**Kick-off: sealed joint actuator for the small arm**

We build small manipulator arms for inspection ROVs and sell them through marine dealers. The next arm needs a waterproof robot joint actuator: one rotary unit with its own drive electronics, taking commands over CAN or RS-485. We plan on 300 a year.

**Work**
- 7.5 Nm continuous at 35 rpm, 22.5 Nm peak.
- Hold 3.8 kg at 200 mm on a level link, in air.
- Turn at least half a turn each way.
- Report the output's absolute angle at power-on, without moving.
- 5,000 hours at rated load.

**Sea**
- IP68 in sea water to 300 m (30 bar), with a proof test at 45 bar.
- Dealers must be able to change the shaft seals without opening the electronics.

**Fit**
- The body lines up with the arm's nominal 60 mm round links. The unit's own cable leaves at the side, and its entry may stand out 15 mm.
- At most 95 mm long and 800 g.
- The next joint's cable, 7 mm thick, runs through the middle.
- The arm's bracket is 10 mm thick with a 45 H7 bore. The unit enters from behind and takes ten M3 screws on a 53.5 mm circle. The cable entry lies midway between two of them.
- The next link centres on a 13 mm spigot, 4 mm long, and is held by ten M2.5 screws on a 38.5 mm circle. At zero, one of them lines up with the cable entry.
- Supply is 48 V DC. The arm's own contactor makes the emergency stop.

**Means**
We have a machine shop, a fabrication bay, 3D printers, an electronics bench, potting and a pressure tank. Outside firms do castings, mouldings, grinding, plating, sheet metal, circuit boards, seals, motors and gearing.

Please come back with a layout and the numbers behind it.

The designer's answer:

**What the arm and the sea ask**

The payload needs 3.8 kg x 9.81 x 0.2 m = 7.46 Nm, so continuous torque and payload are one load case. The peak is three times that.

Water is the larger load. At 30 bar it pushes on everything with a dry room behind it. The unit must also keep a hole open along its axis, so whatever sits on the axis becomes a ring.

**A ring-shaped drive inside 60 mm**

Direct drive fails first. A motor 42 mm across with a 12 mm stack gives 0.089 Nm/A x 5.4 A = 0.48 Nm, about a forty-seventh of the peak.

A planetary gear fails on the hole. A sun gear round a 12 mm tube needs about 16 mm pitch diameter. Inside a 50 mm ring gear, one stage then gives at most 1 + 50/16 = 4.1:1, so 100:1 takes four stages. A cup-type strain wave set does it in one, 23.5 mm long from cup to ring gear, and leaves the centre open.

From front to rear the order is output disc, seal, output bearing, gear, motor, drive board and rear seal. A stainless tube runs from behind the disc to the rear end and turns with the output. It is flooded, and keeps the next joint's cable off the fast motor shaft.

**Torque from motor to link**

The bought motor is a 48 V frameless type. At 1.7 A, 0.089 x 1.7 x 100 x 50% after gear and seals gives 7.6 Nm. At 5.4 A the same sum gives 24 Nm. At 3,500 rpm it delivers 55 W there. A 9 mm stack is rated 50 W and would run 10% over, so the stack is 12 mm long, which should be good for 50 x 12/9 = 67 W. I order it for 65 W continuous at 3,500 rpm, which means 2 A and 0.089 x 2 x 100 x 50% = 8.9 Nm; the maker has to confirm that rating. The load itself takes 7.5 Nm x 3.67 rad/s = 27.5 W, so that suffices down to an efficiency of 43%.

Three quarters of the turns keep the 0.089 Nm/A on the longer stack, with at most 2.6 x 0.75² x 12/9 = 2 ohm. At 3,500 rpm the motor then needs 0.089 x 367 rad/s + 2 x 2 ohm = 37 V, which leaves 11 V in hand.

The size 14 gear is rated 10 Nm, with 36 Nm repeated peak; I will confirm both at ordering. With seal drag it carries an estimated 8.3 Nm.

Screwed joints carry torque by friction, and dowels only set the angle:
- Cup to hub: 8 x 1.9 kN x 0.5 x 9.25 mm = 70 Nm, on a diamond-coated shim.
- Disc to hub: 10 x 1.2 kN x 0.5 x 11.5 mm = 69 Nm, on a second shim.
- Ring gear to housing: 6 x 2.4 kN x 0.2 x 22 mm = 63 Nm.

**Four kilonewtons that no screw may carry**

The front seal runs on 28 mm and the rear one on 10 mm, so water pushes the output inward with 3 MPa x π/4 x (28² - 10²) = 1.6 kN. A crossed roller bearing, 25 x 41 x 8, takes this together with the link's tilting load. One bearing saves the length of a spaced pair.

Its outer ring stands on a solid shoulder in the housing. Water also pushes the screwed-in seal holder against that ring, so the shoulder sees 4.0 kN. Over about 123 mm² that is 33 MPa, clamping aside.

**A dry case in three sections**

An oil-filled, compensated case would relieve the walls, but it needs a bladder and makes the motor churn oil. The walls don't need the help. The housing is thinnest at its nose, 44.94 mm outside and 42.5 inside, where hoop stress is 2 x 3 x 22.47² / (22.47² - 21.25²) = 57 MPa, or 85 at proof. The cap's 4.7 mm floor, taken as a clamped plate 49 mm across, sees 0.75 x 3 x (24.5/4.7)² = 61 MPa, or 92 at proof.

Long axial screws would have to pass outside a 50 mm ring gear, so each seam gets six radial M2 screws instead. They carry little: water closes the rear seam with 7 kN, and the output torque goes from the ring gear straight into the housing and bracket.

The middle ring carries stator, shaft bearing and board as one testable unit. Its bore centres on the ring gear's rim, and its 8 mm outer band touches the water.

**Seals and metals**

Both shaft seals are spring-loaded PTFE with their lips toward the water. The front one rubs at only π x 28 x 35/60 = 51 mm/s. Static joints use nitrile O-rings. Wet screw holes are blind or lie outside the seals, so no screw needs a seal.

The case is hard-anodised 6061-T6. Disc, hub and tube are 316. The two seal tracks must still get hard chrome, which isn't in the model yet. Gear, shaft and rotor steel stays in the dry room.

**Angle at power-on**

A ring on the motor repeats every 360/100 = 3.6° of output. So there are two magnet rings, one on the motor shaft and one on the centre tube. The board stands between them with a chip on each side, 0.4 mm from its ring, and neither sensor needs a lead.

**Board, heat and wires**

The board is 52 mm across, with a flat that clears the gland. Four silicone pads lead its heat into the middle ring. Supply and phase connectors carry 6.5 A a contact against a 5.4 A peak.

The cable enters through an M8 gland rated 50 bar, and each core lies alone in potting resin so that water can't creep along it. Inside, the harness lies in a trough round the cap's boss, away from everything that turns.

**Making 300 a year**

Moulds and casting dies don't repay at this volume, and nearly every piece is round. So the metal pieces are turned from bar, then milled and drilled. Fits that must share an axis are cut in one chucking, such as the output bearing's seat and the gear's pilot. Bearing seats on the shaft and the seal tracks are ground. Gear, motor, bearings, seals and gland are bought.

**Assembly and service**

1. The hub, with bearing, cup and carrier, enters the housing from the front. The seal holder clamps it, and the front seal follows.
2. The ring gear goes in from the rear, then the complete motor unit, with the shaft turned slowly as the wave generator enters the cup.
3. Tube and disc go in from the front, and the output's magnet ring from the rear.
4. The cap is plugged in while held back. It closes with a quarter turn, which winds the harness round its boss.
5. Guide bush, rear seal and retaining ring go in last.

For service, the front seal comes out after the disc and one retaining ring, and the rear seal after its own ring. The case stays shut.

**Check against the brief**

- 300 a year: no moulds or casting dies needed; the machine and bench hours for six a week are still to be worked out.
- 7.5 Nm at 35 rpm: met by calculation in water. The motor delivers 55 W of its 65 W, and its rated 2 A give 8.9 Nm; the rating is to be confirmed by the maker, efficiency and winding temperature to be tested. In air it isn't shown: about 80 W drawn less 27.5 W leaves 52 W of heat on 0.02 m² of skin, so the drive must limit running time there, which has to be worked out.
- 22.5 Nm peak: not shown yet. The calculated 24 Nm is only 7% over, on an estimated efficiency. It takes at least 47%, to be measured on a first gear set, or else a higher peak current. The weakest joint is the link's own screws, with a lower friction of 0.15 as they clamp wet faces: 10 x 1.2 kN x 0.15 x 19.25 mm = 35 Nm.
- 3.8 kg at 200 mm: met by calculation, 7.46 Nm against 8.9 Nm at the motor's rated current; long holds in air to be tested.
- Half a turn each way: met, there is no stop.
- Absolute angle: met within one turn by the second ring. Half a turn either way reads alike, so the drive must store the side.
- 5,000 h: the gear should reach 10,000 x (10/8.3)³ x 2,000/3,500 = 10,000 h; the life of seals and output bearing is to be tested.
- IP68, 30 bar and 45 bar proof: the highest wall stress, 3 x 4.5 x (3.35/1.1)² = 125 MPa in the seal holder's floor at proof, is about half the alloy's yield; sealing to be tested.
- Seal change: met for access, with the case closed; drawing out the pressed-in seals is to be tested.
- Body 60 mm nominal (60.04 anodised), cable entry 11.5 mm: met.
- Length: 85 mm as drawn, open until the brake is in.
- Mass: 740 g as drawn, open until the brake is in; to be weighed.
- 7 mm cable: met, the narrowest bore is 8 mm.
- Bracket and link: met. The nose is 12.5 mm long, and the 44.97 mm disc passes the bore.
- 48 V, CAN and RS-485: met, on one cable. The arm's contactor cuts the supply for an emergency stop, but doesn't hold a load.

There is no brake, and gear and seals hold only an estimated 3 to 4 Nm, so a loaded arm sinks without power and can trap a hand. The motor shaft must get a spring-applied brake that holds at least 7.46 Nm / 100 = 0.075 Nm with the supply cut; it takes from the 10 mm and 60 g still free.

These weak spots stay open. Each shaft and each case seam has a single seal, with no leak sensor behind it; the drive board must get one. There is no anode where stainless meets aluminium; one must be added, unless the buyer's arm carries it. Only 1.7 mm of metal separates the front case screws' wet holes from the dry room, so pitting there needs a salt-water soak test. The motor's rotor overhangs its rear bearing; the shaft's bending has to be worked out against the 0.4 mm air gap.

Still open, and not yet in the model that follows:
- Brake: holds up release.
- Hard chrome on the two seal tracks.
- Leak sensor on the drive board.
- Anode, unless the buyer's arm carries it.

Length, mass and the rotor's overhang have to be worked out again with the brake in place.

design.py (build123d, millimetres) builds the pieces and their assembly, and ends with product, the parts list, where each made piece names the folder of its shop programs. Its other words: bodies: what moves as one, the first standing still; joins: how the copies of a body hold; joints: a tree, each at 0 in the pose drawn; couples: gears, screws, belts and cables; cables: drawn only; order: each copy with the way it comes from, and how far; show: about six seconds of the product at work; stands: false if it is held, hung or bolted down; mounted: what a wall, door or bench holds; part_of: the larger machine; in_place: wound, tied or threaded where it sits; carries: the load of its use; yearly: how many are made in a year; spec: the ratings, loads, sizes and flows of such a product; lead: screwed in along its way; drives: what moves each axis; tools: tool points with their payload; unit: two parts of one bought reducer or screw. Part 1 of 2:

FILE: design.py
"""Waterproof robot joint actuator: 60 mm frame, 100:1 strain wave gear, 48 V, sealed to 300 m.

Round pieces are built about their own Z, front face at 0, with +Y toward the gland.
In the product that axis lies along x, and x = 0 is the face of the output disc.
"""
import math

from build123d import *


# Fits, on the diameter
SLIP, PRESS, BEARING_PRESS, DOWEL_PRESS, BOND = 0.04, 0.03, 0.01, 0.02, 0.05
LOCATE = 0.01  # the pilots that centre the gear, H6/h5
COAT = 0.04  # what hard anodising adds to a diameter; the dry seats of bought rings are H7 and masked
EDGE, LEAD = 0.2, 0.3  # broken edge, lead-in chamfer
SEAL_LEAD, PRESS_LEAD = (0.3, 0.9), (0.15, 0.4)  # radial, axial: where a seal or a pressed ring enters
PITCH = {2: 0.4, 2.5: 0.45, 3: 0.5, 8: 1, 11: 0.5, 25: 0.5, 42: 0.75}
CLEAR = {2: 2.2, 2.5: 2.7, 3: 3.2}  # ISO 273 fine
CAP_HEAD = {2: (3.8, 1.5), 2.5: (4.5, 2), 3: (5.5, 2.5)}  # ISO 4762: head, key
PAN_HEAD = (4, 1.6)  # ISO 7045 M2: head, height
DRILL_PAST, DRILL_POINT = 0.8, 140  # blind holes beyond tap or reamer

# Outside
BODY_D, NOSE_D, BORE_D = 60, 45, 13
HOST_PILOT_D, DISC_D = NOSE_D - COAT - 0.02, NOSE_D - 0.03  # the anodised nose and the disc slide through the host's 45 H7 bore
DISC_T, DISC_GAP, NOSE_L, HOUSING_L, BAND_L, CAP_L, CAP_ROUND = 5, 0.5, 12.5, 47.5, 8, 24, 1.5
# Hole circles: diameter, count, first angle
HOST_HOLES, HOST_M = (53.5, 10, 0), 3
LOAD_HOLES, LOAD_M = (38.5, 10, 90), 2.5
DISC_SCREWS, DISC_M, COUNTERBORE_D = (23, 10, 0), 2.5, 5
CASE_SCREWS, CASE_M, SEAM_TO_SCREW = 6, 2, 3.5
SINK_HEAD_D, SINK_BELOW = 2.24 * CASE_M, 0.1  # ISO 10642 head, and how far it lies under the skin
HOST_DEPTH, COUNTERBORE_DEPTH, DISC_SCREW_L, CASE_SCREW_L, CASE_THREAD_DEPTH = 6, 2.8, 6, 5, 3.7
LOAD_DEPTH, LOAD_FLOOR = 3.5, 0.8  # the load holes are blind, so that no screw can reach the standing seal holder
CASE_DRILL_PAST = 1.5 * PITCH[CASE_M]  # these holes are wet, and keep all the floor they can

# Gland and its seat
GLAND_Z, GLAND_M, GLAND_FLATS, GLAND_HEX_H = 15, 8, 11, 1.8
GLAND_NECK_D, GLAND_NECK_Z, GLAND_BARREL_D, GLAND_NUT_Z = 9, 3, 10, 5
GLAND_DOME_D, GLAND_NUT_H, GLAND_DOME_R = 10.8, 5.5, 2
SEAT_D, SEAT_T = 17, 1
GLAND_THREAD_L, GLAND_TOP_Z, GLAND_BORE_D, INSERT_D, CABLE_D = 6.5, 8, 5.5, 7, 4.5
SPOT_D, SPOT_DEPTH, GLAND_RING_ROOM = 14.8, 1, (10.4, 0.8)
JACKET_POTTED = 3  # how far the cable's jacket reaches into the resin

# O-rings: bore, cord; and for each cord its groove's depth and width
CASE_RING, HOLDER_RING, TUBE_RING, SEAT_RING, GLAND_RING = (52.5, 1.5), (40.5, 1), (13.5, 1.5), (10, 1), (8, 1)
BUFFER_RING = (14, 1)  # squeezed between disc and tube, it takes up the tube's end play
GROOVE = {1: (0.75, 1.5), 1.5: (1.15, 2)}
GRIND_RELIEF = (0.15, 0.9)  # depth, width

# Case spigots
SPIGOT_D, SPIGOT_L, PILOT_L, SEAL_BORE_D, GROOVE_LAND, END_GAP = 56, 9.5, 5, 55.4, 1, 0.2
CAP_ROOM_D, CAP_WALL, BOARD_ROOM = 49, 4.7, (53, 2.4)  # the room round the board: across, and above it

# Rotary seals: shaft, pocket, pocket width
FRONT_SEAL, REAR_SEAL, SEAL_GAP, SEAL_END_PLAY = (28, 35, 4.8), (10, 15, 3.6), 0.25, 0.3
SEAL_PRESS = 0.08  # the locking ring in its pocket
# Retaining rings: bore, outside, thickness, width of the groove; the two wet grooves have room for their anodising
FRONT_RETAINER, REAR_RETAINER, BALL_RETAINER = (32, 37, 0.65, 0.8), (14, 16.8, 0.45, 0.6), (20.4, 24.8, 0.45, 0.5)
CAP_MOUTH_D, CAP_MOUTH_L = 16, 1.2  # the rear seal passes its retaining ring's groove without touching
CAP_BOSS_D, CAP_RECESS_D = 32, 30  # the boss is recessed over the output's encoder ring, and keeps the wires off it
GUIDE_D, GUIDE_L, GUIDE_FLANGE_T, GUIDE_PLAY = 12.5, 3, 1, 0.1  # the bush that centres the tube in the rear seal
HOLDER_L, HOLDER_M, HOLDER_LAND_D, HOLDER_LAND_L, HOLDER_GROOVE_Z = 7.5, 42, 42.5, 2.7, 0.6
THREAD_RELIEF, HOLDER_RELIEF, HOLDER_MOUTH_D, HOLDER_MOUTH_L, HOLDER_RECESS = 1.5, 1.2, 36, 1.3, 0.3
SPANNER_NOTCHES, NOTCH_D = (36, 4, 45), 3

# Output: crossed roller bearing RB2508 (bore, outside, width), hub and centre tube
ROLLER, ROLLER_RACE, RACE_PLAY, ROLLER_SHOULDER_D = (25, 41, 8), (32.5, 2), 0.06, 37
CLAMP_M, CLAMP_D, CLAMP_T, CLAMP_RELIEF = ROLLER[0], 31.5, 2, 0.9
CLAMP_HOLES, CLAMP_HOLE_D = (28.2, 4, 45), 1.6  # for a pin spanner
DISC_SPIGOT_L, TUBE_HEAD_D, TUBE_HEAD_L, TUBE_GROOVE_Z, HUB_BORE_D = 1.5, 16, 5.3, 1.8, 12.2
TUBE_D, TUBE_BORE_D, TAIL_BORE_D, TAIL_BORE_L = 12, 10, 8, 15
KEY_D, KEY_ROOM_D, KEY_L, KEY_FLAT_Y, KEY_PLAY, KEY_CORNER = 14.8, 15.2, 2, 6.5, 0.03, 3  # the tube's collar, which a flat turns
DISC_THREAD_DEPTH, SHIM_T = 4.6, 0.1
DISC_DOWEL_AT, DISC_DOWEL, DISC_DOWEL_PROUD = (DISC_SCREWS[0], 1, 90), (2.5, 5), 1.2

# Strain wave set, size 14, full-length cup, high-torque grade (CSG-14-100 class); boss, plug and ring come bored, drilled and slotted to order
RATIO, GEAR_D, GEAR_W, GEAR_PITCH_D, GEAR_PILOT_D, GEAR_PILOT_L = 100, 50, 6, 35.6, 38, 2
CUP_L, CUP_TO_GEAR, CUP_BORE_D, CUP_WALL, CUP_BOSS_D, CUP_BOSS_T, CUP_PILOT_D = 22.5, 17.5, 34.4, 0.3, 23, 2.4, 14
GEAR_SCREWS, GEAR_M, GEAR_SCREW_L = (44, 6, 30), 3, 10  # each midway between two case screws
CUP_SCREWS, CUP_M, CUP_SCREW_L, CUP_THREAD_DEPTH = (18.5, 8, 22.5), 2.5, 8, 4.6
GEAR_DOWEL_AT, CUP_DOWEL_AT, DOWEL = (GEAR_SCREWS[0], 1, 0), (CUP_SCREWS[0], 1, 90), (2.5, 8)
GEAR_DOWEL_DEPTH, CUP_DOWEL_DEPTH, DOWEL_SLIP = 4, 6, 0.1
DOWEL_SLOT = (DOWEL[0] + 0.2, DOWEL[0] + LOCATE)  # radial, across: the pilots centre ring and cup, and the dowels only clock them
GEAR_FLANGE_T, HOLLOW_D, HOLLOW_L = 6.2, 54, 7  # the housing's flange for the ring gear, and the hollow before it
WAVE_BORE_D, WAVE_W, WAVE_FLAT, WAVE_PLUG_D, WAVE_RACE_T, WAVE_BALLS, WAVE_BALL_D = 16, 6, 0.35, 27, 1, 19, 3.2
WAVE_FRONT_HUB, WAVE_REAR_HUB = (17.8, 3), (19.4, 0.6)  # across, long: they space the two inner rings
HEAD_POCKETS, HEAD_POCKET_SPAN, HEAD_GAP, POCKET_FLOOR = (GEAR_SCREWS[0] - 0.1, *GEAR_SCREWS[1:]), 6, 0.3, 0.8  # for the gear screws
ARC_SLOT_W = 6

# Motor, 12 slots and 14 poles. Its shaft runs in a 6802 before the wave generator and a 6803 behind it (bore, outside, width)
FRONT_BALL, FRONT_BALL_RACE, CARRIER_D, CARRIER_FLOOR, CARRIER_MOUTH = (15, 24, 5), (17.9, -0.4), 27, 2, 0.5
BALL, BALL_RACE, BALL_SHOULDER_D, BOSS_D, LIP_T = (17, 26, 5), (19.9, -0.4), 23, 28.6, 1
BOND_GROOVE_D, BOND_GROOVE_W = BALL[1] + 2 * BOND, 1.5  # holds the 6803's retaining compound, between two lands that centre it
STATOR_D, STATOR_BORE_D, STACK_L, SLOTS, TOOTH_W, YOKE_T, SHOE_T = 42, 26, 12, 12, 3, 1.6, 1.2
COIL_W, COIL_R, END_TURN, SLOT_MOUTH, LEAD_RING = 7.2, (14.8, 19), 2.2, 1.4, (32, 38.6, 1)
LUG_R, LUG_ANGLE, LUG_SLOT_D, LUG_PLAY = 20.5, 330, 5, 0.2  # the lug on which the phase wires leave clocks the stator
POLES, AIR_GAP, MAGNET_T, MAGNET_GAP, ROTOR_BORE_D, ROTOR_L = 14, 0.4, 1.6, 0.8, 19, 13
SHAFT_BORE_D, SHAFT_SHOULDER_D, COLLAR_D, COLLAR_T = 12.6, 19.4, 21.5, 1
WAVE_WASHER, WASHER_ROOM, WASHER_FREE, WAVES = (20, 23.6, 0.35), 0.8, 1.5, 3
RING_ROOM_D, COIL_GAP = 40, 0.5

# Encoders and drive
MAGNET_RING, SENSOR_R, SENSOR_ROOM = (15, 29, 2), 11.2, 1.4  # the room holds the chip and its air gap
TAIL_M, TAIL_PILOT_L, TAIL_RELIEF = 11, 1.8, 0.9  # the tube's seat for the encoder hub
ENCODER_NOSE_D, ENCODER_FLANGE, ENCODER_SLOT = 13, (16, 0.9), (1.5, 0.6)  # flange across and thick, driver's slot wide and deep
DRIVE_T, DRIVE_D, DRIVE_FLAT_Y, BOARD_HOLE_D, BOARD_CORNER, NOTCH_R = 1.6, 52, 24, 14, 1, 18.2
BOARD_SCREWS, BOARD_M, BOARD_SCREW_L, BOARD_THREAD_DEPTH = (46.4, 4, 45), 2, 5, 4.1
PAD_BAYS, PAD_BAY_SPAN = ((STATOR_D + DRIVE_D) / 2, BOARD_SCREWS[1], 0), 62  # between the lands that carry the board
PADS, PAD_SPAN, PAD_SEAT_W, PAD_W = (BOARD_SCREWS[0], *PAD_BAYS[1:]), 36, 3, 2.7
LAND_H, PAD_T, PAD_SQUEEZED = 0.8, 1.5, 1.2
# Side-entry connectors: pitch, width beyond the outer pins, back, mouth, height, plug proud
PICO_LOCK, JST_SH = (2, 6, 3.4, 4.2, 2, 0.3), (1, 3, 1.7, 2.6, 2.9, 2)
SOCKET_WALL = 0.3
# Sockets on the drive board: series, pins, angle on the harness's circle, the way the mouth faces
SOCKETS = {"Power": (PICO_LOCK, 2, 200, 110), "Bus": (JST_SH, 4, 270, 180), "Motor": (PICO_LOCK, 3, 20, 285)}
# Supply and phase wires are 0.5 mm2 (AWG 20), the size with which a Pico-Lock 2.0 contact carries its 6.5 A
POWER_WIRE_D, SIGNAL_WIRE_D, PHASE_WIRE_PITCH, PHASE_BEND = 1.3, 0.7, 1.4, 4
# The cable's cores: socket, pin, size, colour, and their place in the gland across and along the axis
CORES = [("Power", 0, POWER_WIRE_D, "black", 0.75, -0.7), ("Power", 1, POWER_WIRE_D, "red", -0.75, -0.7),
         *[("Bus", pin, SIGNAL_WIRE_D, colour, (1.5 - pin) * 0.9, 0.8) for pin, colour in enumerate(("yellow", "green", "white", "blue"))]]
# The harness round the cap's boss: radius, rise toward the cap's floor, the angle that a rise takes, and the cap's turn that lays it there
HARNESS_R, HARNESS_RISE, HARNESS_RAMP, CAP_TURN, CAP_TRAVEL = 20, 1.5, 40, 90, 25

# Stations: where each front face lies behind the face of the disc
HOUSING_X = DISC_T + DISC_GAP
SEAM_X = HOUSING_X + HOUSING_L
CAP_X = SEAM_X + BAND_L
LENGTH = CAP_X + CAP_L
RING_X, RING_L = SEAM_X - SPIGOT_L, 2 * SPIGOT_L + BAND_L
HUB_X, TUBE_X = DISC_T + SHIM_T, DISC_T + DISC_SPIGOT_L + GROOVE[BUFFER_RING[1]][0]
ROLLER_X = HOUSING_X + HOLDER_L
CLAMP_X = ROLLER_X + ROLLER[2]
CUP_X = CLAMP_X + CLAMP_T + SHIM_T
CARRIER_X, GEAR_X = CUP_X + CUP_BOSS_T, CUP_X + CUP_TO_GEAR
WAVE_X, REAR_BALL_X = CUP_X + CUP_L - WAVE_W - WAVE_FRONT_HUB[1], CUP_X + CUP_L + WAVE_REAR_HUB[1]
FRONT_BALL_X = WAVE_X - FRONT_BALL[2]
WALL_X, POCKET_X = GEAR_X + GEAR_W + END_GAP, GEAR_X + GEAR_W + GEAR_M + HEAD_GAP
STATOR_X = POCKET_X + POCKET_FLOOR + COIL_GAP + END_TURN
ROTOR_X = STATOR_X - (ROTOR_L - STACK_L) / 2
LUG_X = STATOR_X + STACK_L + END_TURN - LEAD_RING[2] / 2
DRIVE_X = RING_X + RING_L + LAND_H
MAGNET_X, OUTPUT_MAGNET_X = DRIVE_X - SENSOR_ROOM - MAGNET_RING[2], DRIVE_X + DRIVE_T + SENSOR_ROOM
ENCODER_HUB_X = DRIVE_X + END_GAP


def polar(r, angle):
    return r * math.cos(math.radians(angle)), r * math.sin(math.radians(angle))


def point_length(d):
    return d / 2 / math.tan(math.radians(DRILL_POINT / 2))


def o_ring_groove(bore, ring, z):
    """Root diameter, start and width of the groove whose ring seals in that bore."""
    depth, width = GROOVE[ring[1]]
    return bore - 2 * depth, z, width


def retainer_groove(ring, z, side):
    """Diameter, start and width of a retaining ring's groove before (-1) or behind (1) that station."""
    return ring[1], z + min(side * ring[3], 0), ring[3]


def grind_relief(d, shoulder, side):
    """Root diameter, start and width of the wheel's run-out before (-1) or behind (1) a shoulder."""
    depth, width = GRIND_RELIEF
    return d - 2 * depth, shoulder + min(side * width, 0), width


# Turned sections: the outside, then the inside, front to rear, as (diameter, z, chamfer)
TRACK_D, TAIL_D = FRONT_SEAL[0], REAR_SEAL[0]
DISC_L, HEAD_FIT_D, WET_SLIP = DISC_T + DISC_SPIGOT_L, TUBE_HEAD_D - SLIP, SLIP + 2 * COAT
DISC = ([(DISC_D, 0, EDGE), (DISC_D, DISC_T, EDGE), (HEAD_FIT_D, DISC_T), (HEAD_FIT_D, DISC_L, LEAD)],
        [(BORE_D, 0, EDGE), (BORE_D, DISC_L, EDGE)])

TRACK_L, HUB_SEAT_END, HUB_L = ROLLER_X - HUB_X, CLAMP_X - HUB_X, CLAMP_X + CLAMP_T - HUB_X
HUB_SEAT_D, HUB_PILOT_D, HUB_END = ROLLER[0] + BEARING_PRESS, CUP_PILOT_D - LOCATE, CARRIER_X + CARRIER_FLOOR - HUB_X
KEY_TOP, KEY_FLOOR = TUBE_X + TUBE_HEAD_L + END_GAP - HUB_X, TUBE_X + TUBE_HEAD_L + KEY_L - HUB_X
HUB_RELIEF = (CLAMP_M - 1.6 * PITCH[CLAMP_M], HUB_SEAT_END - END_GAP - CLAMP_RELIEF, CLAMP_RELIEF)
HUB = ([(TRACK_D, 0, SEAL_LEAD), (TRACK_D, TRACK_L, EDGE), (HUB_SEAT_D, TRACK_L), (HUB_SEAT_D, HUB_RELIEF[1]),
        (CLAMP_M, HUB_SEAT_END - END_GAP), (CLAMP_M, HUB_L, LEAD), (HUB_PILOT_D, HUB_L), (HUB_PILOT_D, HUB_END, EDGE)],
       [(TUBE_HEAD_D, 0, LEAD), (TUBE_HEAD_D, KEY_TOP), (2 * KEY_FLAT_Y, KEY_TOP), (2 * KEY_FLAT_Y, KEY_FLOOR),
        (HUB_BORE_D, KEY_FLOOR + SEAL_LEAD[1]), (HUB_BORE_D, HUB_END)])
HUB_GROOVES = [grind_relief(ROLLER[0], TRACK_L, 1), HUB_RELIEF, grind_relief(CUP_PILOT_D, HUB_L, 1)]

ENCODER_SEAT_Z = OUTPUT_MAGNET_X - ENCODER_HUB_X
ENCODER_FLANGE_Z, ENCODER_THREAD_Z = ENCODER_SEAT_Z - ENCODER_FLANGE[1], TAIL_PILOT_L + TAIL_RELIEF
ENCODER_HUB_L, MAGNET_SEAT_D = ENCODER_SEAT_Z + MAGNET_RING[2] + ENCODER_SLOT[1], MAGNET_RING[0] - BOND
ENCODER_HUB = ([(ENCODER_NOSE_D, 0, EDGE), (ENCODER_NOSE_D, ENCODER_FLANGE_Z), (ENCODER_FLANGE[0], ENCODER_FLANGE_Z, EDGE),
                (ENCODER_FLANGE[0], ENCODER_SEAT_Z), (MAGNET_SEAT_D, ENCODER_SEAT_Z), (MAGNET_SEAT_D, ENCODER_HUB_L, LEAD)],
               [(TAIL_M + SLIP, 0), (TAIL_M + SLIP, ENCODER_THREAD_Z - LEAD), (TAIL_M, ENCODER_THREAD_Z), (TAIL_M, ENCODER_HUB_L)])

TUBE_L, KEY_END, TAIL_Z = LENGTH - TUBE_X, TUBE_HEAD_L + KEY_L, ENCODER_HUB_X - TUBE_X
TAIL_TRACK_Z, TAIL_BORE_Z = TAIL_Z + ENCODER_HUB_L, TUBE_L - TAIL_BORE_L
TUBE_BORE_L = TAIL_BORE_Z - point_length(TUBE_BORE_D - TAIL_BORE_D)
TUBE = ([(HEAD_FIT_D, 0, EDGE), (HEAD_FIT_D, TUBE_HEAD_L, LEAD), (KEY_D, TUBE_HEAD_L), (KEY_D, KEY_END, EDGE), (TUBE_D, KEY_END),
         (TUBE_D, TAIL_Z), (TAIL_M, TAIL_Z), (TAIL_M, TAIL_TRACK_Z, EDGE), (TAIL_D, TAIL_TRACK_Z), (TAIL_D, TUBE_L, SEAL_LEAD)],
        [(TUBE_BORE_D, 0, (BORE_D - TUBE_BORE_D) / 2), (TUBE_BORE_D, TUBE_BORE_L), (TAIL_BORE_D, TAIL_BORE_Z), (TAIL_BORE_D, TUBE_L, EDGE)])
TUBE_GROOVES = [o_ring_groove(TUBE_HEAD_D, TUBE_RING, TUBE_GROOVE_Z), (TAIL_M - 1.6 * PITCH[TAIL_M], TAIL_Z + TAIL_PILOT_L, TAIL_RELIEF),
                grind_relief(TAIL_D, TAIL_TRACK_Z, 1)]

HOLDER_FLOOR = HOLDER_MOUTH_L + FRONT_SEAL[2]
HOLDER = ([(HOLDER_LAND_D - WET_SLIP, 0, EDGE), (HOLDER_LAND_D - WET_SLIP, HOLDER_LAND_L), (HOLDER_M, HOLDER_LAND_L + HOLDER_RELIEF),
           (HOLDER_M, HOLDER_L, PITCH[HOLDER_M])],
          [(HOLDER_MOUTH_D, 0, LEAD), (HOLDER_MOUTH_D, HOLDER_MOUTH_L), (FRONT_SEAL[1], HOLDER_MOUTH_L, (EDGE, 2 * EDGE)),
           (FRONT_SEAL[1], HOLDER_FLOOR), (TRACK_D + SEAL_GAP + COAT, HOLDER_FLOOR), (TRACK_D + SEAL_GAP + COAT, HOLDER_L - HOLDER_RECESS, LEAD),
           (ROLLER_SHOULDER_D, HOLDER_L - HOLDER_RECESS), (ROLLER_SHOULDER_D, HOLDER_L)])
HOLDER_GROOVES = [o_ring_groove(HOLDER_LAND_D - 2 * COAT, HOLDER_RING, HOLDER_GROOVE_Z),
                  (HOLDER_M - 1.6 * PITCH[HOLDER_M], HOLDER_LAND_L, HOLDER_RELIEF)]
HOLDER_RETAINER = retainer_groove(FRONT_RETAINER, HOLDER_MOUTH_L, -1)

NOSE_THREAD_Z, GEAR_FACE_Z = HOLDER_LAND_L + 1, GEAR_X - HOUSING_X
NOSE_RELIEF = (HOLDER_M + EDGE, HOLDER_L - PITCH[HOLDER_M], THREAD_RELIEF)
PILOT_DEPTH, SOCKET_DEPTH = PILOT_L + 2 * END_GAP, SPIGOT_L + END_GAP
HOUSING_HOLLOW = (HOLLOW_D, GEAR_FACE_Z - GEAR_FLANGE_T - HOLLOW_L, HOLLOW_L)
HOUSING = ([(HOST_PILOT_D, 0, EDGE), (HOST_PILOT_D, NOSE_L), (BODY_D, NOSE_L, EDGE), (BODY_D, HOUSING_L, EDGE)],
           [(HOLDER_LAND_D, 0, (EDGE, 3 * EDGE)), (HOLDER_LAND_D, NOSE_THREAD_Z - LEAD), (HOLDER_M, NOSE_THREAD_Z), (HOLDER_M, NOSE_RELIEF[1]),
            (ROLLER[1], HOLDER_L), (ROLLER[1], HOLDER_L + ROLLER[2]), (GEAR_PILOT_D + LOCATE, HOLDER_L + ROLLER[2], EDGE),
            (GEAR_PILOT_D + LOCATE, GEAR_FACE_Z, LEAD), (SEAL_BORE_D, GEAR_FACE_Z), (SEAL_BORE_D, HOUSING_L - PILOT_DEPTH - SEAL_LEAD[1]),
            (SPIGOT_D, HOUSING_L - PILOT_DEPTH), (SPIGOT_D, HOUSING_L, LEAD)])

# One of the middle ring's two spigots, from its end to the band
SPIGOT_LAND_D, SPIGOT_PILOT_D = SEAL_BORE_D - WET_SLIP - SLIP, SPIGOT_D - WET_SLIP
SPIGOT = [(SPIGOT_LAND_D, 0, LEAD), (SPIGOT_LAND_D, SPIGOT_L - PILOT_L - LEAD), (SPIGOT_PILOT_D, SPIGOT_L - PILOT_L), (SPIGOT_PILOT_D, SPIGOT_L),
          (BODY_D, SPIGOT_L, EDGE)]
WALL_FRONT, LIP_Z, STATOR_Z, LAND_Z = WALL_X - RING_X, REAR_BALL_X + BALL[2] - RING_X, STATOR_X - RING_X, DRIVE_X - RING_X
WALL_REAR, HEAD_POCKET_DEPTH, LUG_SLOT_DEPTH = LIP_Z + LIP_T, POCKET_X - WALL_X, DRIVE_X - LUG_X + COIL_GAP
COIL_POCKET = WALL_REAR - (POCKET_X + POCKET_FLOOR - RING_X)
RING = ([*SPIGOT, *[(d, RING_L - z, *edge) for d, z, *edge in reversed(SPIGOT)], (DRIVE_D, RING_L), (DRIVE_D, LAND_Z, EDGE)],
        [(GEAR_D + LOCATE, 0, LEAD), (GEAR_D + LOCATE, WALL_FRONT), (BALL[1] - BEARING_PRESS, WALL_FRONT, LEAD), (BALL[1] - BEARING_PRESS, LIP_Z),
         (BALL_SHOULDER_D, LIP_Z), (BALL_SHOULDER_D, WALL_REAR, EDGE), (RING_ROOM_D, WALL_REAR), (RING_ROOM_D, STATOR_Z),
         (STATOR_D + BOND, STATOR_Z), (STATOR_D + BOND, LAND_Z, LEAD)])
RING_GROOVES = [o_ring_groove(SEAL_BORE_D - 2 * COAT, CASE_RING, z) for z in (GROOVE_LAND, RING_L - GROOVE_LAND - GROOVE[CASE_RING[1]][1])]
RING_BOND_GROOVE = (BOND_GROOVE_D, (WALL_FRONT + LIP_Z - BOND_GROOVE_W) / 2, BOND_GROOVE_W)
RING_SCREW_ROWS = (SPIGOT_L - SEAM_TO_SCREW, SPIGOT_L + BAND_L + SEAM_TO_SCREW)

SPOT_R = BODY_D / 2 - SPOT_DEPTH
CAP_MOUTH_Z, CAP_BOSS_Z = CAP_L - CAP_MOUTH_L, DRIVE_X + DRIVE_T + BOARD_ROOM[1] - CAP_X
REAR_SEAL_Z = CAP_MOUTH_Z - REAR_SEAL[2]
GUIDE_Z, GUIDE_SEAT_Z = REAR_SEAL_Z - GUIDE_L, REAR_SEAL_Z - GUIDE_FLANGE_T
CAP_BOSS_H, CAP_RETAINER = CAP_L - CAP_WALL - CAP_BOSS_Z, retainer_groove(REAR_RETAINER, CAP_MOUTH_Z, 1)
CAP = ([(BODY_D, 0, EDGE), (BODY_D, CAP_L)],
       [(SPIGOT_D, 0, LEAD), (SPIGOT_D, PILOT_DEPTH), (SEAL_BORE_D, PILOT_DEPTH + SEAL_LEAD[1]), (SEAL_BORE_D, SOCKET_DEPTH),
        (BOARD_ROOM[0], SOCKET_DEPTH, LEAD), (BOARD_ROOM[0], CAP_BOSS_Z), (CAP_RECESS_D, CAP_BOSS_Z, EDGE), (CAP_RECESS_D, GUIDE_Z),
        (GUIDE_D, GUIDE_Z, EDGE), (GUIDE_D, GUIDE_SEAT_Z, EDGE), (REAR_SEAL[1], GUIDE_SEAT_Z), (REAR_SEAL[1], CAP_MOUTH_Z, (EDGE, 3 * EDGE)),
        (CAP_MOUTH_D, CAP_MOUTH_Z), (CAP_MOUTH_D, CAP_L, EDGE)])

GUIDE = ([(GUIDE_D - SLIP - COAT, 0, LEAD), (GUIDE_D - SLIP - COAT, GUIDE_L - GUIDE_FLANGE_T), (REAR_SEAL[1] - EDGE, GUIDE_L - GUIDE_FLANGE_T),
          (REAR_SEAL[1] - EDGE, GUIDE_L)],
         [(TAIL_D + GUIDE_PLAY, 0, LEAD), (TAIL_D + GUIDE_PLAY, GUIDE_L)])

CLAMP = ([(CLAMP_D, 0, EDGE), (CLAMP_D, CLAMP_T, EDGE)], [(CLAMP_M, 0), (CLAMP_M, CLAMP_T)])

CARRIER_L, WASHER_Z = WAVE_X + CARRIER_MOUTH - CARRIER_X, FRONT_BALL_X - WASHER_ROOM - CARRIER_X
CARRIER = ([(CARRIER_D, 0, LEAD), (CARRIER_D, CARRIER_L, EDGE)],
           [(CUP_PILOT_D, 0, LEAD), (CUP_PILOT_D, CARRIER_FLOOR), (FRONT_BALL[1] + LOCATE, CARRIER_FLOOR),
            (FRONT_BALL[1] + LOCATE, CARRIER_L, CARRIER_MOUTH)])
CARRIER_RETAINER = retainer_groove(BALL_RETAINER, WASHER_Z, -1)

FRONT_JOURNAL_D, WAVE_SEAT_D, JOURNAL_D = FRONT_BALL[0] + BEARING_PRESS, WAVE_BORE_D + PRESS, BALL[0] + BEARING_PRESS
WAVE_Z, JOURNAL_Z, COLLAR_Z, MAGNET_Z = (x - FRONT_BALL_X for x in (WAVE_X + END_GAP, REAR_BALL_X + END_GAP, ROTOR_X, MAGNET_X))
SHOULDER_Z, SHAFT_L, WAVE_L = REAR_BALL_X + BALL[2] - FRONT_BALL_X, MAGNET_Z + MAGNET_RING[2], REAR_BALL_X - WAVE_X
WAVE_FLAT_END = JOURNAL_Z - EDGE
SHAFT = ([(FRONT_JOURNAL_D, 0, LEAD), (FRONT_JOURNAL_D, WAVE_Z), (WAVE_SEAT_D, WAVE_Z, PRESS_LEAD), (WAVE_SEAT_D, JOURNAL_Z),
          (JOURNAL_D, JOURNAL_Z, PRESS_LEAD), (JOURNAL_D, SHOULDER_Z), (SHAFT_SHOULDER_D, SHOULDER_Z), (SHAFT_SHOULDER_D, COLLAR_Z - COLLAR_T),
          (COLLAR_D, COLLAR_Z - COLLAR_T, EDGE), (COLLAR_D, COLLAR_Z, EDGE), (ROTOR_BORE_D - BOND, COLLAR_Z), (ROTOR_BORE_D - BOND, MAGNET_Z, LEAD),
          (MAGNET_SEAT_D, MAGNET_Z), (MAGNET_SEAT_D, SHAFT_L, LEAD)],
         [(SHAFT_BORE_D, 0, EDGE), (SHAFT_BORE_D, SHAFT_L, EDGE)])
SHAFT_GROOVES = [grind_relief(FRONT_BALL[0], WAVE_Z, -1), grind_relief(WAVE_BORE_D, JOURNAL_Z, -1), grind_relief(BALL[0], SHOULDER_Z, -1)]

SEAT_H = SPOT_DEPTH + SEAT_T
SEAT = ([(SPOT_D - EDGE, 0, EDGE), (SPOT_D - EDGE, SPOT_DEPTH + 0.1), (SEAT_D, SPOT_DEPTH + 0.1), (SEAT_D, SEAT_H)],
        [(GLAND_M + EDGE, 0), (GLAND_M + EDGE, SEAT_H)])
SEAT_GROOVE_DEPTH, SEAT_GROOVE_W = GROOVE[SEAT_RING[1]]


# Features that the pieces share
def hole_circle(pattern, z=0):
    d, count, first = pattern
    return [(*polar(d / 2, first + k * 360 / count), z) for k in range(count)]


def arc_slots(pattern, span, width, z=0):
    """The sketch of curved slots round a circle, each so many degrees long between the centres of its ends."""
    d, count, first = pattern
    with BuildLine() as middle:
        CenterArc((0, 0), d / 2, first - span / 2, span)
    with BuildSketch(Plane.XY.offset(z)) as slots:
        with PolarLocations(0, count):
            SlotArc(middle.edge(), width)
    return slots.sketch


def dowel_slot(pattern):
    """The sketch of a radial slot, which takes up the scatter in a dowel's distance from the axis."""
    d, count, first = pattern
    with BuildSketch() as slot:
        with PolarLocations(d / 2, count, first):
            SlotOverall(*DOWEL_SLOT)
    return slot.sketch


def screw_row(r, z):
    """Planes that face outward at each radial case screw."""
    return [Plane((*polar(r, a), z), x_dir=(0, 0, 1), z_dir=(*polar(1, a), 0)) for a in range(0, 360, 360 // CASE_SCREWS)]


def gland_plane(r, z=GLAND_Z):
    return Plane((0, r, z), x_dir=(1, 0, 0), z_dir=(0, 1, 0))


def chamfered(outside, inside):
    """Both sides of a section as plain (diameter, z) points, with their chamfers cut."""
    sides = []
    for side, other in ((outside, inside), (inside, outside)):
        points = []
        for before, (d, z, *edge), after in zip([other[0], *side], side, [*side[1:], other[-1]]):
            if not edge:
                points.append((d, z))
                continue
            radial, axial = edge[0] if isinstance(edge[0], tuple) else (edge[0], edge[0])
            for to in (before, after):
                on_face = math.isclose(to[1], z, abs_tol=1e-6)
                points.append((d + math.copysign(2 * radial, to[0] - d), z) if on_face else (d, z + math.copysign(axial, to[1] - z)))
        sides.append(points)
    return sides


def half_section(outside, inside, grooves=(), inner_grooves=()):
    """The sketch that a turned piece is revolved from."""
    outer, inner = chamfered(outside, inside)
    with BuildSketch(Plane.XZ) as section:
        Polygon(*[(d / 2, z) for d, z in outer + inner[::-1]], align=None)
        for cuts, side in ((grooves, Align.MIN), (inner_grooves, Align.MAX)):
            for root, z, width in cuts:
                with Locations((root / 2, z)):
                    Rectangle(BODY_D, width, align=(side, Align.MIN), mode=Mode.SUBTRACT)
    return section.sketch


def ring_section(bore, outside, width, inner_edge=(), outer_edge=()):
    return half_section([(outside, 0, *outer_edge), (outside, width, *outer_edge)], [(bore, 0, *inner_edge), (bore, width, *inner_edge)])


UP, DOWN = (Align.CENTER, Align.CENTER, Align.MIN), (Align.CENTER, Align.CENTER, Align.MAX)


def core_size(d):
    """The drill before a tap or a reamer."""
    return d - PITCH[d] if d in PITCH else round(d - 0.2, 1)


def blind_hole(d, depth, past=DRILL_PAST):
    """The room of a tapped or reamed blind hole, with the drilled hole and its point under it."""
    core, bottom = core_size(d), -depth - past
    with BuildPart() as room:
        revolve(half_section([(core, bottom), (core, -depth), (d, -depth), (d, 0)], [(0, bottom - point_length(core)), (0, 0)]), Axis.Z)
    return room.part


def countersunk_hole():
    with BuildPart() as room:
        top, wall = SINK_HEAD_D + 2 * SINK_BELOW, (BODY_D - SEAL_BORE_D) / 2
        revolve(half_section([(CLEAR[CASE_M], -wall), (CLEAR[CASE_M], (CLEAR[CASE_M] - top) / 2), (top, 0)], [(0, -wall), (0, 0)]), Axis.Z)
    return room.part


# Made pieces
def make_front_housing():
    with BuildPart() as housing:
        revolve(half_section(*HOUSING, inner_grooves=[NOSE_RELIEF, HOUSING_HOLLOW]), Axis.Z)
        with Locations(*hole_circle(HOST_HOLES, NOSE_L)):
            add(blind_hole(HOST_M, HOST_DEPTH), rotation=(180, 0, 0), mode=Mode.SUBTRACT)
        with Locations(*hole_circle(GEAR_SCREWS, GEAR_FACE_Z)):
            Hole(GEAR_M / 2, GEAR_FLANGE_T)
        with Locations(*hole_circle(GEAR_DOWEL_AT, GEAR_FACE_Z)):
            add(blind_hole(DOWEL[0] - DOWEL_PRESS, GEAR_DOWEL_DEPTH), mode=Mode.SUBTRACT)
        with Locations(*screw_row(BODY_D / 2, HOUSING_L - SEAM_TO_SCREW)):
            add(countersunk_hole(), mode=Mode.SUBTRACT)
    return housing.part


def make_middle_ring():
    """Carries the motor and the board, which come out with it, and centres on the ring gear's rim. Its wall holds the shaft's
    fixed bearing and keeps the grease in the gear. The radial holes are wet: they are blind, and end in solid metal."""
    with BuildPart() as ring:
        revolve(half_section(*RING, RING_GROOVES, [RING_BOND_GROOVE]), Axis.Z)
        extrude(arc_slots(HEAD_POCKETS, HEAD_POCKET_SPAN, ARC_SLOT_W, WALL_FRONT), HEAD_POCKET_DEPTH, dir=(0, 0, 1), mode=Mode.SUBTRACT)
        with BuildSketch(Plane.XY.offset(WALL_REAR)):  # room for the end turns
            Circle(RING_ROOM_D / 2)
            Circle(BOSS_D / 2, mode=Mode.SUBTRACT)
        extrude(amount=-COIL_POCKET, mode=Mode.SUBTRACT)
        extrude(arc_slots(PAD_BAYS, PAD_BAY_SPAN, ARC_SLOT_W, LAND_Z), LAND_H, dir=(0, 0, -1), mode=Mode.SUBTRACT)
        extrude(arc_slots(PADS, PAD_SPAN, PAD_SEAT_W, LAND_Z), PAD_SQUEEZED, dir=(0, 0, -1), mode=Mode.SUBTRACT)
        with Locations((*polar(LUG_R, LUG_ANGLE), LAND_Z)):  # keyway for the stator's lug
            Hole(LUG_SLOT_D / 2, LUG_SLOT_DEPTH)
        with Locations(*hole_circle(BOARD_SCREWS, LAND_Z)):
            add(blind_hole(BOARD_M, BOARD_THREAD_DEPTH), mode=Mode.SUBTRACT)
        for z in RING_SCREW_ROWS:
            with Locations(*screw_row(SPIGOT_D / 2, z)):
                add(blind_hole(CASE_M, CASE_THREAD_DEPTH, CASE_DRILL_PAST), mode=Mode.SUBTRACT)
    return ring.part


def make_rear_cap():
    with BuildPart() as cap:
        revolve(half_section(*CAP, inner_grooves=[CAP_RETAINER]), Axis.Z)
        with BuildSketch(Plane.XY.offset(CAP_BOSS_Z)):  # trough for the harness, round the boss
            Circle(CAP_ROOM_D / 2)
            Circle(CAP_BOSS_D / 2, mode=Mode.SUBTRACT)
        extrude(amount=CAP_BOSS_H, mode=Mode.SUBTRACT)
        fillet(cap.faces().sort_by(Axis.Z)[-1].outer_wire().edges(), CAP_ROUND)
        with Locations(gland_plane(SPOT_R)):
            Cylinder(SPOT_D / 2, 2 * SPOT_DEPTH, align=UP, mode=Mode.SUBTRACT)
            Cylinder(GLAND_M / 2, GLAND_THREAD_L, align=DOWN, mode=Mode.SUBTRACT)
        with Locations(*screw_row(BODY_D / 2, SEAM_TO_SCREW)):
            add(countersunk_hole(), mode=Mode.SUBTRACT)
    return cap.part


def make_seal_holder():
    """Screws into the nose and clamps the outer ring of the output bearing."""
    with BuildPart() as holder:
        revolve(half_section(*HOLDER, HOLDER_GROOVES, [HOLDER_RETAINER]), Axis.Z)
        with Locations(*hole_circle(SPANNER_NOTCHES)):
            Hole(NOTCH_D / 2, HOLDER_MOUTH_L - EDGE)
    return holder.part


def make_output_disc():
    with BuildPart() as disc:
        revolve(half_section(*DISC), Axis.Z)
        with Locations(*hole_circle(LOAD_HOLES)):
            Hole(core_size(LOAD_M) / 2, DISC_T - LOAD_FLOOR)
            Hole(LOAD_M / 2, LOAD_DEPTH)
        with Locations(*hole_circle(DISC_SCREWS)):
            Hole(CLEAR[DISC_M] / 2)
            Hole(COUNTERBORE_D / 2, COUNTERBORE_DEPTH)
        with Locations(*hole_circle(DISC_DOWEL_AT, DISC_T)):
            Hole((DISC_DOWEL[0] + DOWEL_SLIP) / 2, DISC_DOWEL_PROUD + END_GAP)
    return disc.part


def make_output_hub():
    with BuildPart() as hub:
        revolve(half_section(*HUB, HUB_GROOVES), Axis.Z)
        with BuildSketch(Plane.XY.offset(KEY_TOP)) as pocket:  # takes the tube's collar and its flat
            Circle(KEY_ROOM_D / 2)
            with Locations((0, KEY_FLAT_Y + KEY_PLAY)):
                Rectangle(KEY_D, KEY_D, align=(Align.CENTER, Align.MIN), mode=Mode.SUBTRACT)
            fillet(pocket.vertices().group_by(Axis.Y)[-1], KEY_CORNER)
        extrude(amount=KEY_FLOOR - KEY_TOP, mode=Mode.SUBTRACT)
        with Locations(*hole_circle(DISC_SCREWS)):
            add(blind_hole(DISC_M, DISC_THREAD_DEPTH), rotation=(180, 0, 0), mode=Mode.SUBTRACT)
        with Locations(*hole_circle(DISC_DOWEL_AT)):
            add(blind_hole(DISC_DOWEL[0] - DOWEL_PRESS, DISC_DOWEL[1] - DISC_DOWEL_PROUD), rotation=(180, 0, 0), mode=Mode.SUBTRACT)
        with Locations(*hole_circle(CUP_SCREWS, HUB_L)):
            add(blind_hole(CUP_M, CUP_THREAD_DEPTH), mode=Mode.SUBTRACT)
        with Locations(*hole_circle(CUP_DOWEL_AT, HUB_L)):
            add(blind_hole(DOWEL[0] - DOWEL_PRESS, CUP_DOWEL_DEPTH), mode=Mode.SUBTRACT)
    return hub.part


def make_bearing_clamp():
    """A ring nut on the hub, which clamps the inner ring of the output bearing whatever its width."""
    with BuildPart() as clamp:
        revolve(half_section(*CLAMP), Axis.Z)
        with Locations(*hole_circle(CLAMP_HOLES)):
            Hole(CLAMP_HOLE_D / 2)
    return clamp.part


def make_centre_tube():
    with BuildPart() as tube:
        revolve(half_section(*TUBE, TUBE_GROOVES), Axis.Z)
        with Locations((0, KEY_FLAT_Y, TUBE_HEAD_L)):
            Box(KEY_D, KEY_D, KEY_L, align=(Align.CENTER, Align.MIN, Align.MIN), mode=Mode.SUBTRACT)
    return tube.part


def make_guide_bush():
    """Carries the rear end of the tube. Its flange backs the rear seal."""
    with BuildPart() as bush:
        revolve(half_section(*GUIDE), Axis.Z)
    return bush.part


def make_bearing_carrier():
    """Clamps the cup's boss, and holds the shaft's floating bearing inside the cup."""
    with BuildPart() as carrier:
        revolve(half_section(*CARRIER, inner_grooves=[CARRIER_RETAINER]), Axis.Z)
        with Locations(*hole_circle(CUP_SCREWS)):
            Hole(CLEAR[CUP_M] / 2)
    return carrier.part


def make_encoder_hub():
    """Carries the output's magnet ring. It screws up to the tube's shoulder, and comes off with the ring."""
    with BuildPart() as hub:
        revolve(half_section(*ENCODER_HUB), Axis.Z)
        with Locations((0, 0, ENCODER_HUB_L)):  # slot for a tubular driver
            Box(ENCODER_FLANGE[0], *ENCODER_SLOT, align=DOWN, mode=Mode.SUBTRACT)
    return hub.part


def make_motor_shaft():
    with BuildPart() as shaft:
        revolve(half_section(*SHAFT, SHAFT_GROOVES), Axis.Z)
        with Locations((0, WAVE_BORE_D / 2 - WAVE_FLAT, 0)):  # the flat that drives the wave generator
            Box(WAVE_BORE_D, 1, WAVE_FLAT_END, align=(Align.CENTER, Align.MIN, Align.MIN), mode=Mode.SUBTRACT)
    return shaft.part


def make_gland_seat():
    with BuildPart() as seat:
        revolve(half_section(*SEAT), Axis.Z)
        with BuildSketch():  # the water presses the O-ring against this groove's inner wall
            Circle(SEAT_RING[0] / 2 + SEAT_GROOVE_W)
            Circle(SEAT_RING[0] / 2, mode=Mode.SUBTRACT)
        extrude(amount=SEAT_GROOVE_DEPTH, mode=Mode.SUBTRACT)
    return seat.part


def make_drive_board():
    with BuildPart() as board:
        with BuildSketch() as outline:
            Circle(DRIVE_D / 2)
            with PolarLocations(NOTCH_R, 1, LUG_ANGLE):  # open notch for the motor's wires
                Rectangle(DRIVE_D, LUG_SLOT_D, align=(Align.MIN, Align.CENTER), mode=Mode.SUBTRACT)
            with Locations((0, DRIVE_FLAT_Y)):  # clears the gland
                Rectangle(DRIVE_D, DRIVE_D, align=(Align.CENTER, Align.MIN), mode=Mode.SUBTRACT)
            fillet(outline.vertices().filter_by(lambda corner: corner.Y < -BOARD_CORNER), BOARD_CORNER)
            Circle(BOARD_HOLE_D / 2, mode=Mode.SUBTRACT)
        extrude(amount=DRIVE_T)
        with Locations(*hole_circle(BOARD_SCREWS)):
            Hole(CLEAR[BOARD_M] / 2)
    return board.part


def make_thermal_pad():
    with BuildPart() as pad:
        extrude(arc_slots((PADS[0], 1, 0), PAD_SPAN, PAD_W), PAD_T, dir=(0, 0, 1))
    return pad.part


# Bought units
def make_circular_spline():
    bore = GEAR_PITCH_D + 0.1
    with BuildPart() as spline:  # 202 teeth, drawn to their pitch circle
        revolve(half_section([(GEAR_PILOT_D, -GEAR_PILOT_L, LEAD), (GEAR_PILOT_D, 0), (GEAR_D, 0, LEAD), (GEAR_D, GEAR_W, LEAD)],
                             [(bore, -GEAR_PILOT_L), (bore, GEAR_W)]), Axis.Z)
        with Locations(*hole_circle(GEAR_SCREWS)):
            Hole(CLEAR[GEAR_M] / 2)
        extrude(dowel_slot(GEAR_DOWEL_AT), GEAR_W, dir=(0, 0, 1), mode=Mode.SUBTRACT)
    return spline.part


def make_flexspline():
    skin, diaphragm, teeth = CUP_BORE_D + 2 * CUP_WALL, CUP_BOSS_T / 3, CUP_TO_GEAR - GEAR_PILOT_L
    with BuildPart() as cup:  # 200 teeth, drawn to their pitch circle
        revolve(half_section([(CUP_BOSS_D, 0), (CUP_BOSS_D, diaphragm), (skin, diaphragm, LEAD), (skin, teeth),
                              (GEAR_PITCH_D, teeth + LEAD), (GEAR_PITCH_D, CUP_L)],
                             [(CUP_PILOT_D, 0, EDGE), (CUP_PILOT_D, CUP_BOSS_T), (CUP_BOSS_D, CUP_BOSS_T), (CUP_BOSS_D, diaphragm + CUP_WALL),
                              (CUP_BORE_D, diaphragm + CUP_WALL, EDGE), (CUP_BORE_D, CUP_L)]), Axis.Z)
        with Locations(*hole_circle(CUP_SCREWS)):
            Hole(CLEAR[CUP_M] / 2)
        extrude(dowel_slot(CUP_DOWEL_AT), CUP_BOSS_T, dir=(0, 0, 1), mode=Mode.SUBTRACT)
    return cup.part


def make_friction_shim(bore, outside, screws, m, dowel_at, dowel):
    """Steel foil with diamond grit in a nickel coat, which bites into both faces of a screwed joint. It comes cut to the hole pattern."""
    with BuildPart() as shim:
        revolve(ring_section(bore + EDGE, outside, SHIM_T), Axis.Z)
        with Locations(*hole_circle(screws)):
            Hole(CLEAR[m] / 2)
        with Locations(*hole_circle(dowel_at)):
            Hole((dowel[0] + DOWEL_SLIP) / 2)
    return shim.part


def make_wave_generator():
    race_d, (front_d, front), rear_d = CUP_BORE_D - 0.1, WAVE_FRONT_HUB, WAVE_REAR_HUB[0]
    race_bore, rear = race_d - 2 * WAVE_RACE_T, front + WAVE_W
    with BuildPart() as wave:  # plug and thin ball bearing, the ellipse drawn round
        revolve(half_section([(front_d, 0), (front_d, front), (WAVE_PLUG_D, front), (WAVE_PLUG_D, rear), (rear_d, rear), (rear_d, WAVE_L)],
                             [(WAVE_BORE_D, 0), (WAVE_BORE_D, WAVE_L, LEAD)]), Axis.Z)
        with Locations((0, WAVE_BORE_D / 2 - WAVE_FLAT, front)):
            Box(WAVE_BORE_D / 2, 1, WAVE_W, align=(Align.CENTER, Align.MIN, Align.MIN))
        with Locations(*hole_circle(((WAVE_PLUG_D + race_bore) / 2, WAVE_BALLS, 90), front + WAVE_W / 2)):
            Sphere(WAVE_BALL_D / 2)
        revolve(half_section([(race_d, front, LEAD), (race_d, rear, LEAD)], [(race_bore, front), (race_bore, rear)]), Axis.Z)
    return wave.part


def raceway(d, width, rise):
    """The line between a bearing's rings. The rolling elements are drawn as a ridge on one of them"""
    return [(d, 0), (d, width / 2 - abs(rise)), (d + 2 * rise, width / 2), (d, width / 2 + abs(rise)), (d, width)]


def make_inner_ring(size, race):
    bore, _, width = size
    with BuildPart() as ring:
        revolve(half_section(raceway(race[0], width, race[1]), [(bore, 0, LEAD), (bore, width, LEAD)]), Axis.Z)
    return ring.part


def make_outer_ring(size, race):
    _, outside, width = size
    with BuildPart() as ring:
        revolve(half_section([(outside, 0, LEAD), (outside, width, LEAD)], raceway(race[0] + RACE_PLAY, width, race[1])), Axis.Z)
    return ring.part

def make_motor_stator():
    with BuildPart() as coil:
        with BuildSketch(Plane.YZ.offset(COIL_R[0])):
            with Locations((0, STACK_L / 2)):
                RectangleRounded(COIL_W, STACK_L + 2 * END_TURN, END_TURN)
        extrude(amount=COIL_R[1] - COIL_R[0])
    with BuildPart() as stator:
        with BuildSketch():  # teeth and their shoes
            Circle(STATOR_BORE_D / 2 + SHOE_T)
            with PolarLocations(STATOR_BORE_D / 2, SLOTS, 180 / SLOTS):
                Rectangle(4 * SHOE_T, SLOT_MOUTH, mode=Mode.SUBTRACT)
            with PolarLocations(0, SLOTS):
                Rectangle((STATOR_D - YOKE_T) / 2, TOOTH_W, align=(Align.MIN, Align.CENTER))
            Circle(STATOR_BORE_D / 2, mode=Mode.SUBTRACT)
        extrude(amount=STACK_L)
        revolve(ring_section(STATOR_D - 2 * YOKE_T, STATOR_D, STACK_L, outer_edge=[LEAD]), Axis.Z)
        with PolarLocations(0, SLOTS):
            add(coil.part)
        with BuildSketch(Plane.XY.offset(STACK_L + END_TURN)):  # the ring that connects the coils, with its lug
            Circle(LEAD_RING[1] / 2)
            Circle(LEAD_RING[0] / 2, mode=Mode.SUBTRACT)
            with Locations(polar(LUG_R, LUG_ANGLE)):
                Circle((LUG_SLOT_D - LUG_PLAY) / 2)
        extrude(amount=LEAD_RING[2] / 2, both=True)
    return stator.part


def make_motor_rotor():
    outside = STATOR_BORE_D - 2 * AIR_GAP
    with BuildPart() as rotor:
        revolve(ring_section(ROTOR_BORE_D, outside, ROTOR_L, inner_edge=[LEAD]), Axis.Z)
        with PolarLocations(outside / 2, POLES):
            Box(2 * MAGNET_T, MAGNET_GAP, ROTOR_L, align=UP, mode=Mode.SUBTRACT)
    return rotor.part


def make_encoder_ring():
    with BuildPart() as ring:
        revolve(ring_section(*MAGNET_RING, inner_edge=[EDGE], outer_edge=[EDGE]), Axis.Z)
    return ring.part


def make_wave_washer():
    """Drawn at its free height about its middle plane, so it reaches into what it presses"""
    bore, outside, strip = WAVE_WASHER
    rims = [Edge.make_spline([Vector(*polar(d / 2, a), (WASHER_FREE - strip) / 2 * math.cos(math.radians(WAVES * a)) - strip / 2)
                              for a in range(0, 360, 10)], periodic=True, parameters=list(range(37))) for d in (bore, outside)]
    with BuildPart() as washer:
        add(Solid.extrude(Face.make_surface_from_curves(*rims), (0, 0, strip)))
    return washer.part


def make_rotary_seal(shaft, pocket, room):
    """A PTFE cup with its spring inside: the heel stands on z = 0, the lips open toward +Z."""
    width, step = room - SEAL_END_PLAY, (pocket - shaft) / 4
    with BuildPart() as seal:
        revolve(half_section([(pocket + SEAL_PRESS, 0, LEAD), (pocket + SEAL_PRESS, width), (pocket - step, width), (pocket - step, width / 3)],
                             [(shaft + EDGE, 0), (shaft - PRESS, width - step / 2), (shaft + step / 2, width),
                              (shaft + step, width), (shaft + step, width / 3)]), Axis.Z)
        with Locations((0, 0, 2 * width / 3)):
            Torus((shaft + pocket) / 4, 0.55 * step)
    return seal.part


def make_retaining_ring(size):
    with BuildPart() as ring:
        revolve(ring_section(*size[:3]), Axis.Z, revolution_arc=340)
    return ring.part


def make_o_ring(bore, cord):
    """Drawn free, before its groove stretches and squeezes it"""
    with BuildPart() as ring:
        Torus((bore + cord) / 2, cord / 2)
    return ring.part


def make_gland_body():
    with BuildPart() as body:
        with BuildSketch():
            RegularPolygon(GLAND_FLATS / 2, 6, major_radius=False)
        extrude(amount=GLAND_HEX_H)
        Cylinder(GLAND_RING_ROOM[0] / 2, GLAND_RING_ROOM[1], align=UP, mode=Mode.SUBTRACT)
        revolve(half_section([(GLAND_M, -GLAND_THREAD_L, LEAD), (GLAND_M, GLAND_HEX_H), (GLAND_NECK_D, GLAND_HEX_H), (GLAND_NECK_D, GLAND_NECK_Z),
                              (GLAND_BARREL_D, GLAND_NECK_Z, EDGE), (GLAND_BARREL_D, GLAND_TOP_Z, LEAD)], [(0, -GLAND_THREAD_L), (0, GLAND_TOP_Z)]), Axis.Z)
        Hole(GLAND_BORE_D / 2)
        with Locations((0, 0, GLAND_NECK_Z)):
            Cylinder(INSERT_D / 2, GLAND_TOP_Z, align=UP, mode=Mode.SUBTRACT)
    return body.part


def make_gland_nut():
    thread = GLAND_TOP_Z - GLAND_NUT_Z
    with BuildPart() as nut:
        Cylinder(GLAND_DOME_D / 2, GLAND_NUT_H, align=UP)
        fillet(nut.edges().sort_by(Axis.Z)[-1], GLAND_DOME_R)
        with BuildSketch():
            RegularPolygon(GLAND_FLATS / 2, 6, major_radius=False)
        extrude(amount=GLAND_HEX_H)
        revolve(half_section([(GLAND_BARREL_D, 0), (GLAND_BARREL_D, thread), (GLAND_BORE_D, GLAND_NUT_H - 2 * LEAD), (GLAND_BORE_D, GLAND_NUT_H)],
                             [(0, 0), (0, GLAND_NUT_H)]), Axis.Z, mode=Mode.SUBTRACT)
    return nut.part


def make_gland_insert():
    with BuildPart() as insert:
        revolve(ring_section(CABLE_D, INSERT_D, GLAND_NUT_Z + GLAND_NUT_H - GLAND_NECK_Z - 1), Axis.Z)
    return insert.part


def make_potting():
    """Closes the jacket's cut end. Below it each core lies alone in the resin, bared and tinned solid over 2 mm, so no water gets along it."""
    length = GLAND_THREAD_L + GLAND_NECK_Z
    with BuildPart() as resin:
        Cylinder((GLAND_BORE_D - BOND) / 2, length, align=UP)
        with Locations((0, 0, length)):
            Hole(CABLE_D / 2, JACKET_POTTED)
        for _, _, d, _, across, along in CORES:
            with Locations((across, -along)):
                Hole(d / 2)
    return resin.part


def make_cap_screw(m, length):
    head, key = CAP_HEAD[m]
    with BuildPart() as screw:
        revolve(half_section([(m, -length, 0.12 * m), (m, 0), (head, 0), (head, m, 0.1 * m)], [(0, -length), (0, m)]), Axis.Z)
        with BuildSketch(Plane.XY.offset(m)):
            RegularPolygon(key / 2, 6, major_radius=False)
        extrude(amount=-0.55 * m, mode=Mode.SUBTRACT)
    return screw.part


def make_pan_screw(length):
    head, height = PAN_HEAD
    with BuildPart() as screw:
        revolve(half_section([(BOARD_M, -length, EDGE), (BOARD_M, 0), (head, 0), (head, height)], [(0, -length), (0, height)]), Axis.Z)
        fillet(screw.edges().sort_by(Axis.Z)[-1], height / 2)
        with BuildSketch(Plane.XY.offset(height)):  # cross recess
            with PolarLocations(0, 2, angular_range=180):
                Rectangle(BOARD_M, BOARD_M / 4)
        extrude(amount=-height / 2, mode=Mode.SUBTRACT)
    return screw.part


def make_case_screw():
    with BuildPart() as screw:
        revolve(half_section([(CASE_M, -CASE_SCREW_L, EDGE), (CASE_M, (CASE_M - SINK_HEAD_D) / 2), (SINK_HEAD_D, 0)], [(0, -CASE_SCREW_L), (0, 0)]), Axis.Z)
        with BuildSketch():
            RegularPolygon(0.65 * CASE_M / 2, 6, major_radius=False)
        extrude(amount=-0.44 * CASE_M, mode=Mode.SUBTRACT)
    return screw.part


def make_dowel(d, length):
    with BuildPart() as dowel:
        Cylinder(d / 2, length, align=UP)
        chamfer(dowel.edges().filter_by(GeomType.CIRCLE), d / 10)
    return dowel.part


def make_socket(name):
    """Stands on the board with its mouth toward +X. A rib off the middle keys the plug."""
    (pitch, beyond, back, mouth, height, _), pins = SOCKETS[name][:2]
    width = (pins - 1) * pitch + beyond
    with BuildPart() as socket:
        with Locations((-back, 0, 0)):
            Box(back + mouth, width, height, align=(Align.MIN, Align.CENTER, Align.MIN))
        add(make_plug(name, grip=0), mode=Mode.SUBTRACT)
    return socket.part


def make_plug(name, grip=2 * PRESS):
    (pitch, beyond, back, mouth, height, proud), pins = SOCKETS[name][:2]
    width, length = (pins - 1) * pitch + 0.6 * beyond + grip, back / 2 + mouth + proud
    with BuildPart() as plug:
        with Locations((-back / 2, 0, SOCKET_WALL)):
            Box(length, width, height - 2 * SOCKET_WALL, align=(Align.MIN, Align.CENTER, Align.MIN))
            with Locations((0, (width - grip) / 2, 0)):
                Box(length, 4 * SOCKET_WALL, 2 * SOCKET_WALL, align=(Align.MIN, Align.CENTER, Align.MIN), mode=Mode.SUBTRACT)
    return plug.part


# Places in the product
AXIS = Plane((0, 0, BODY_D / 2), x_dir=(0, 1, 0), z_dir=(1, 0, 0)).location
FLIP = Rot(180, 0, 0)


def at(x):
    return AXIS * Pos(0, 0, x)


def in_groove(x, groove):
    return at(x + groove[1] + groove[2] / 2)


def on_gland(height):
    """So far above the spot face on the cap."""
    return at(CAP_X) * gland_plane(SPOT_R + height).location


def on_board(name):
    angle, facing = SOCKETS[name][2:]
    return at(DRIVE_X + DRIVE_T) * Pos(*polar(HARNESS_R, angle)) * Rot(0, 0, facing)


if __name__ == "__main__":
    case_screw, disc_screw = make_case_screw(), make_cap_screw(DISC_M, DISC_SCREW_L)
    gear_screw, cup_screw = make_cap_screw(GEAR_M, GEAR_SCREW_L), make_cap_screw(CUP_M, CUP_SCREW_L)
    board_screw, dowel = make_pan_screw(BOARD_SCREW_L), make_dowel(*DOWEL)
    case_ring, encoder_ring, thermal_pad = make_o_ring(*CASE_RING), make_encoder_ring(), make_thermal_pad()
    assembly = Compound(children=[
        at(HOUSING_X) * make_front_housing(),  # Front housing-1
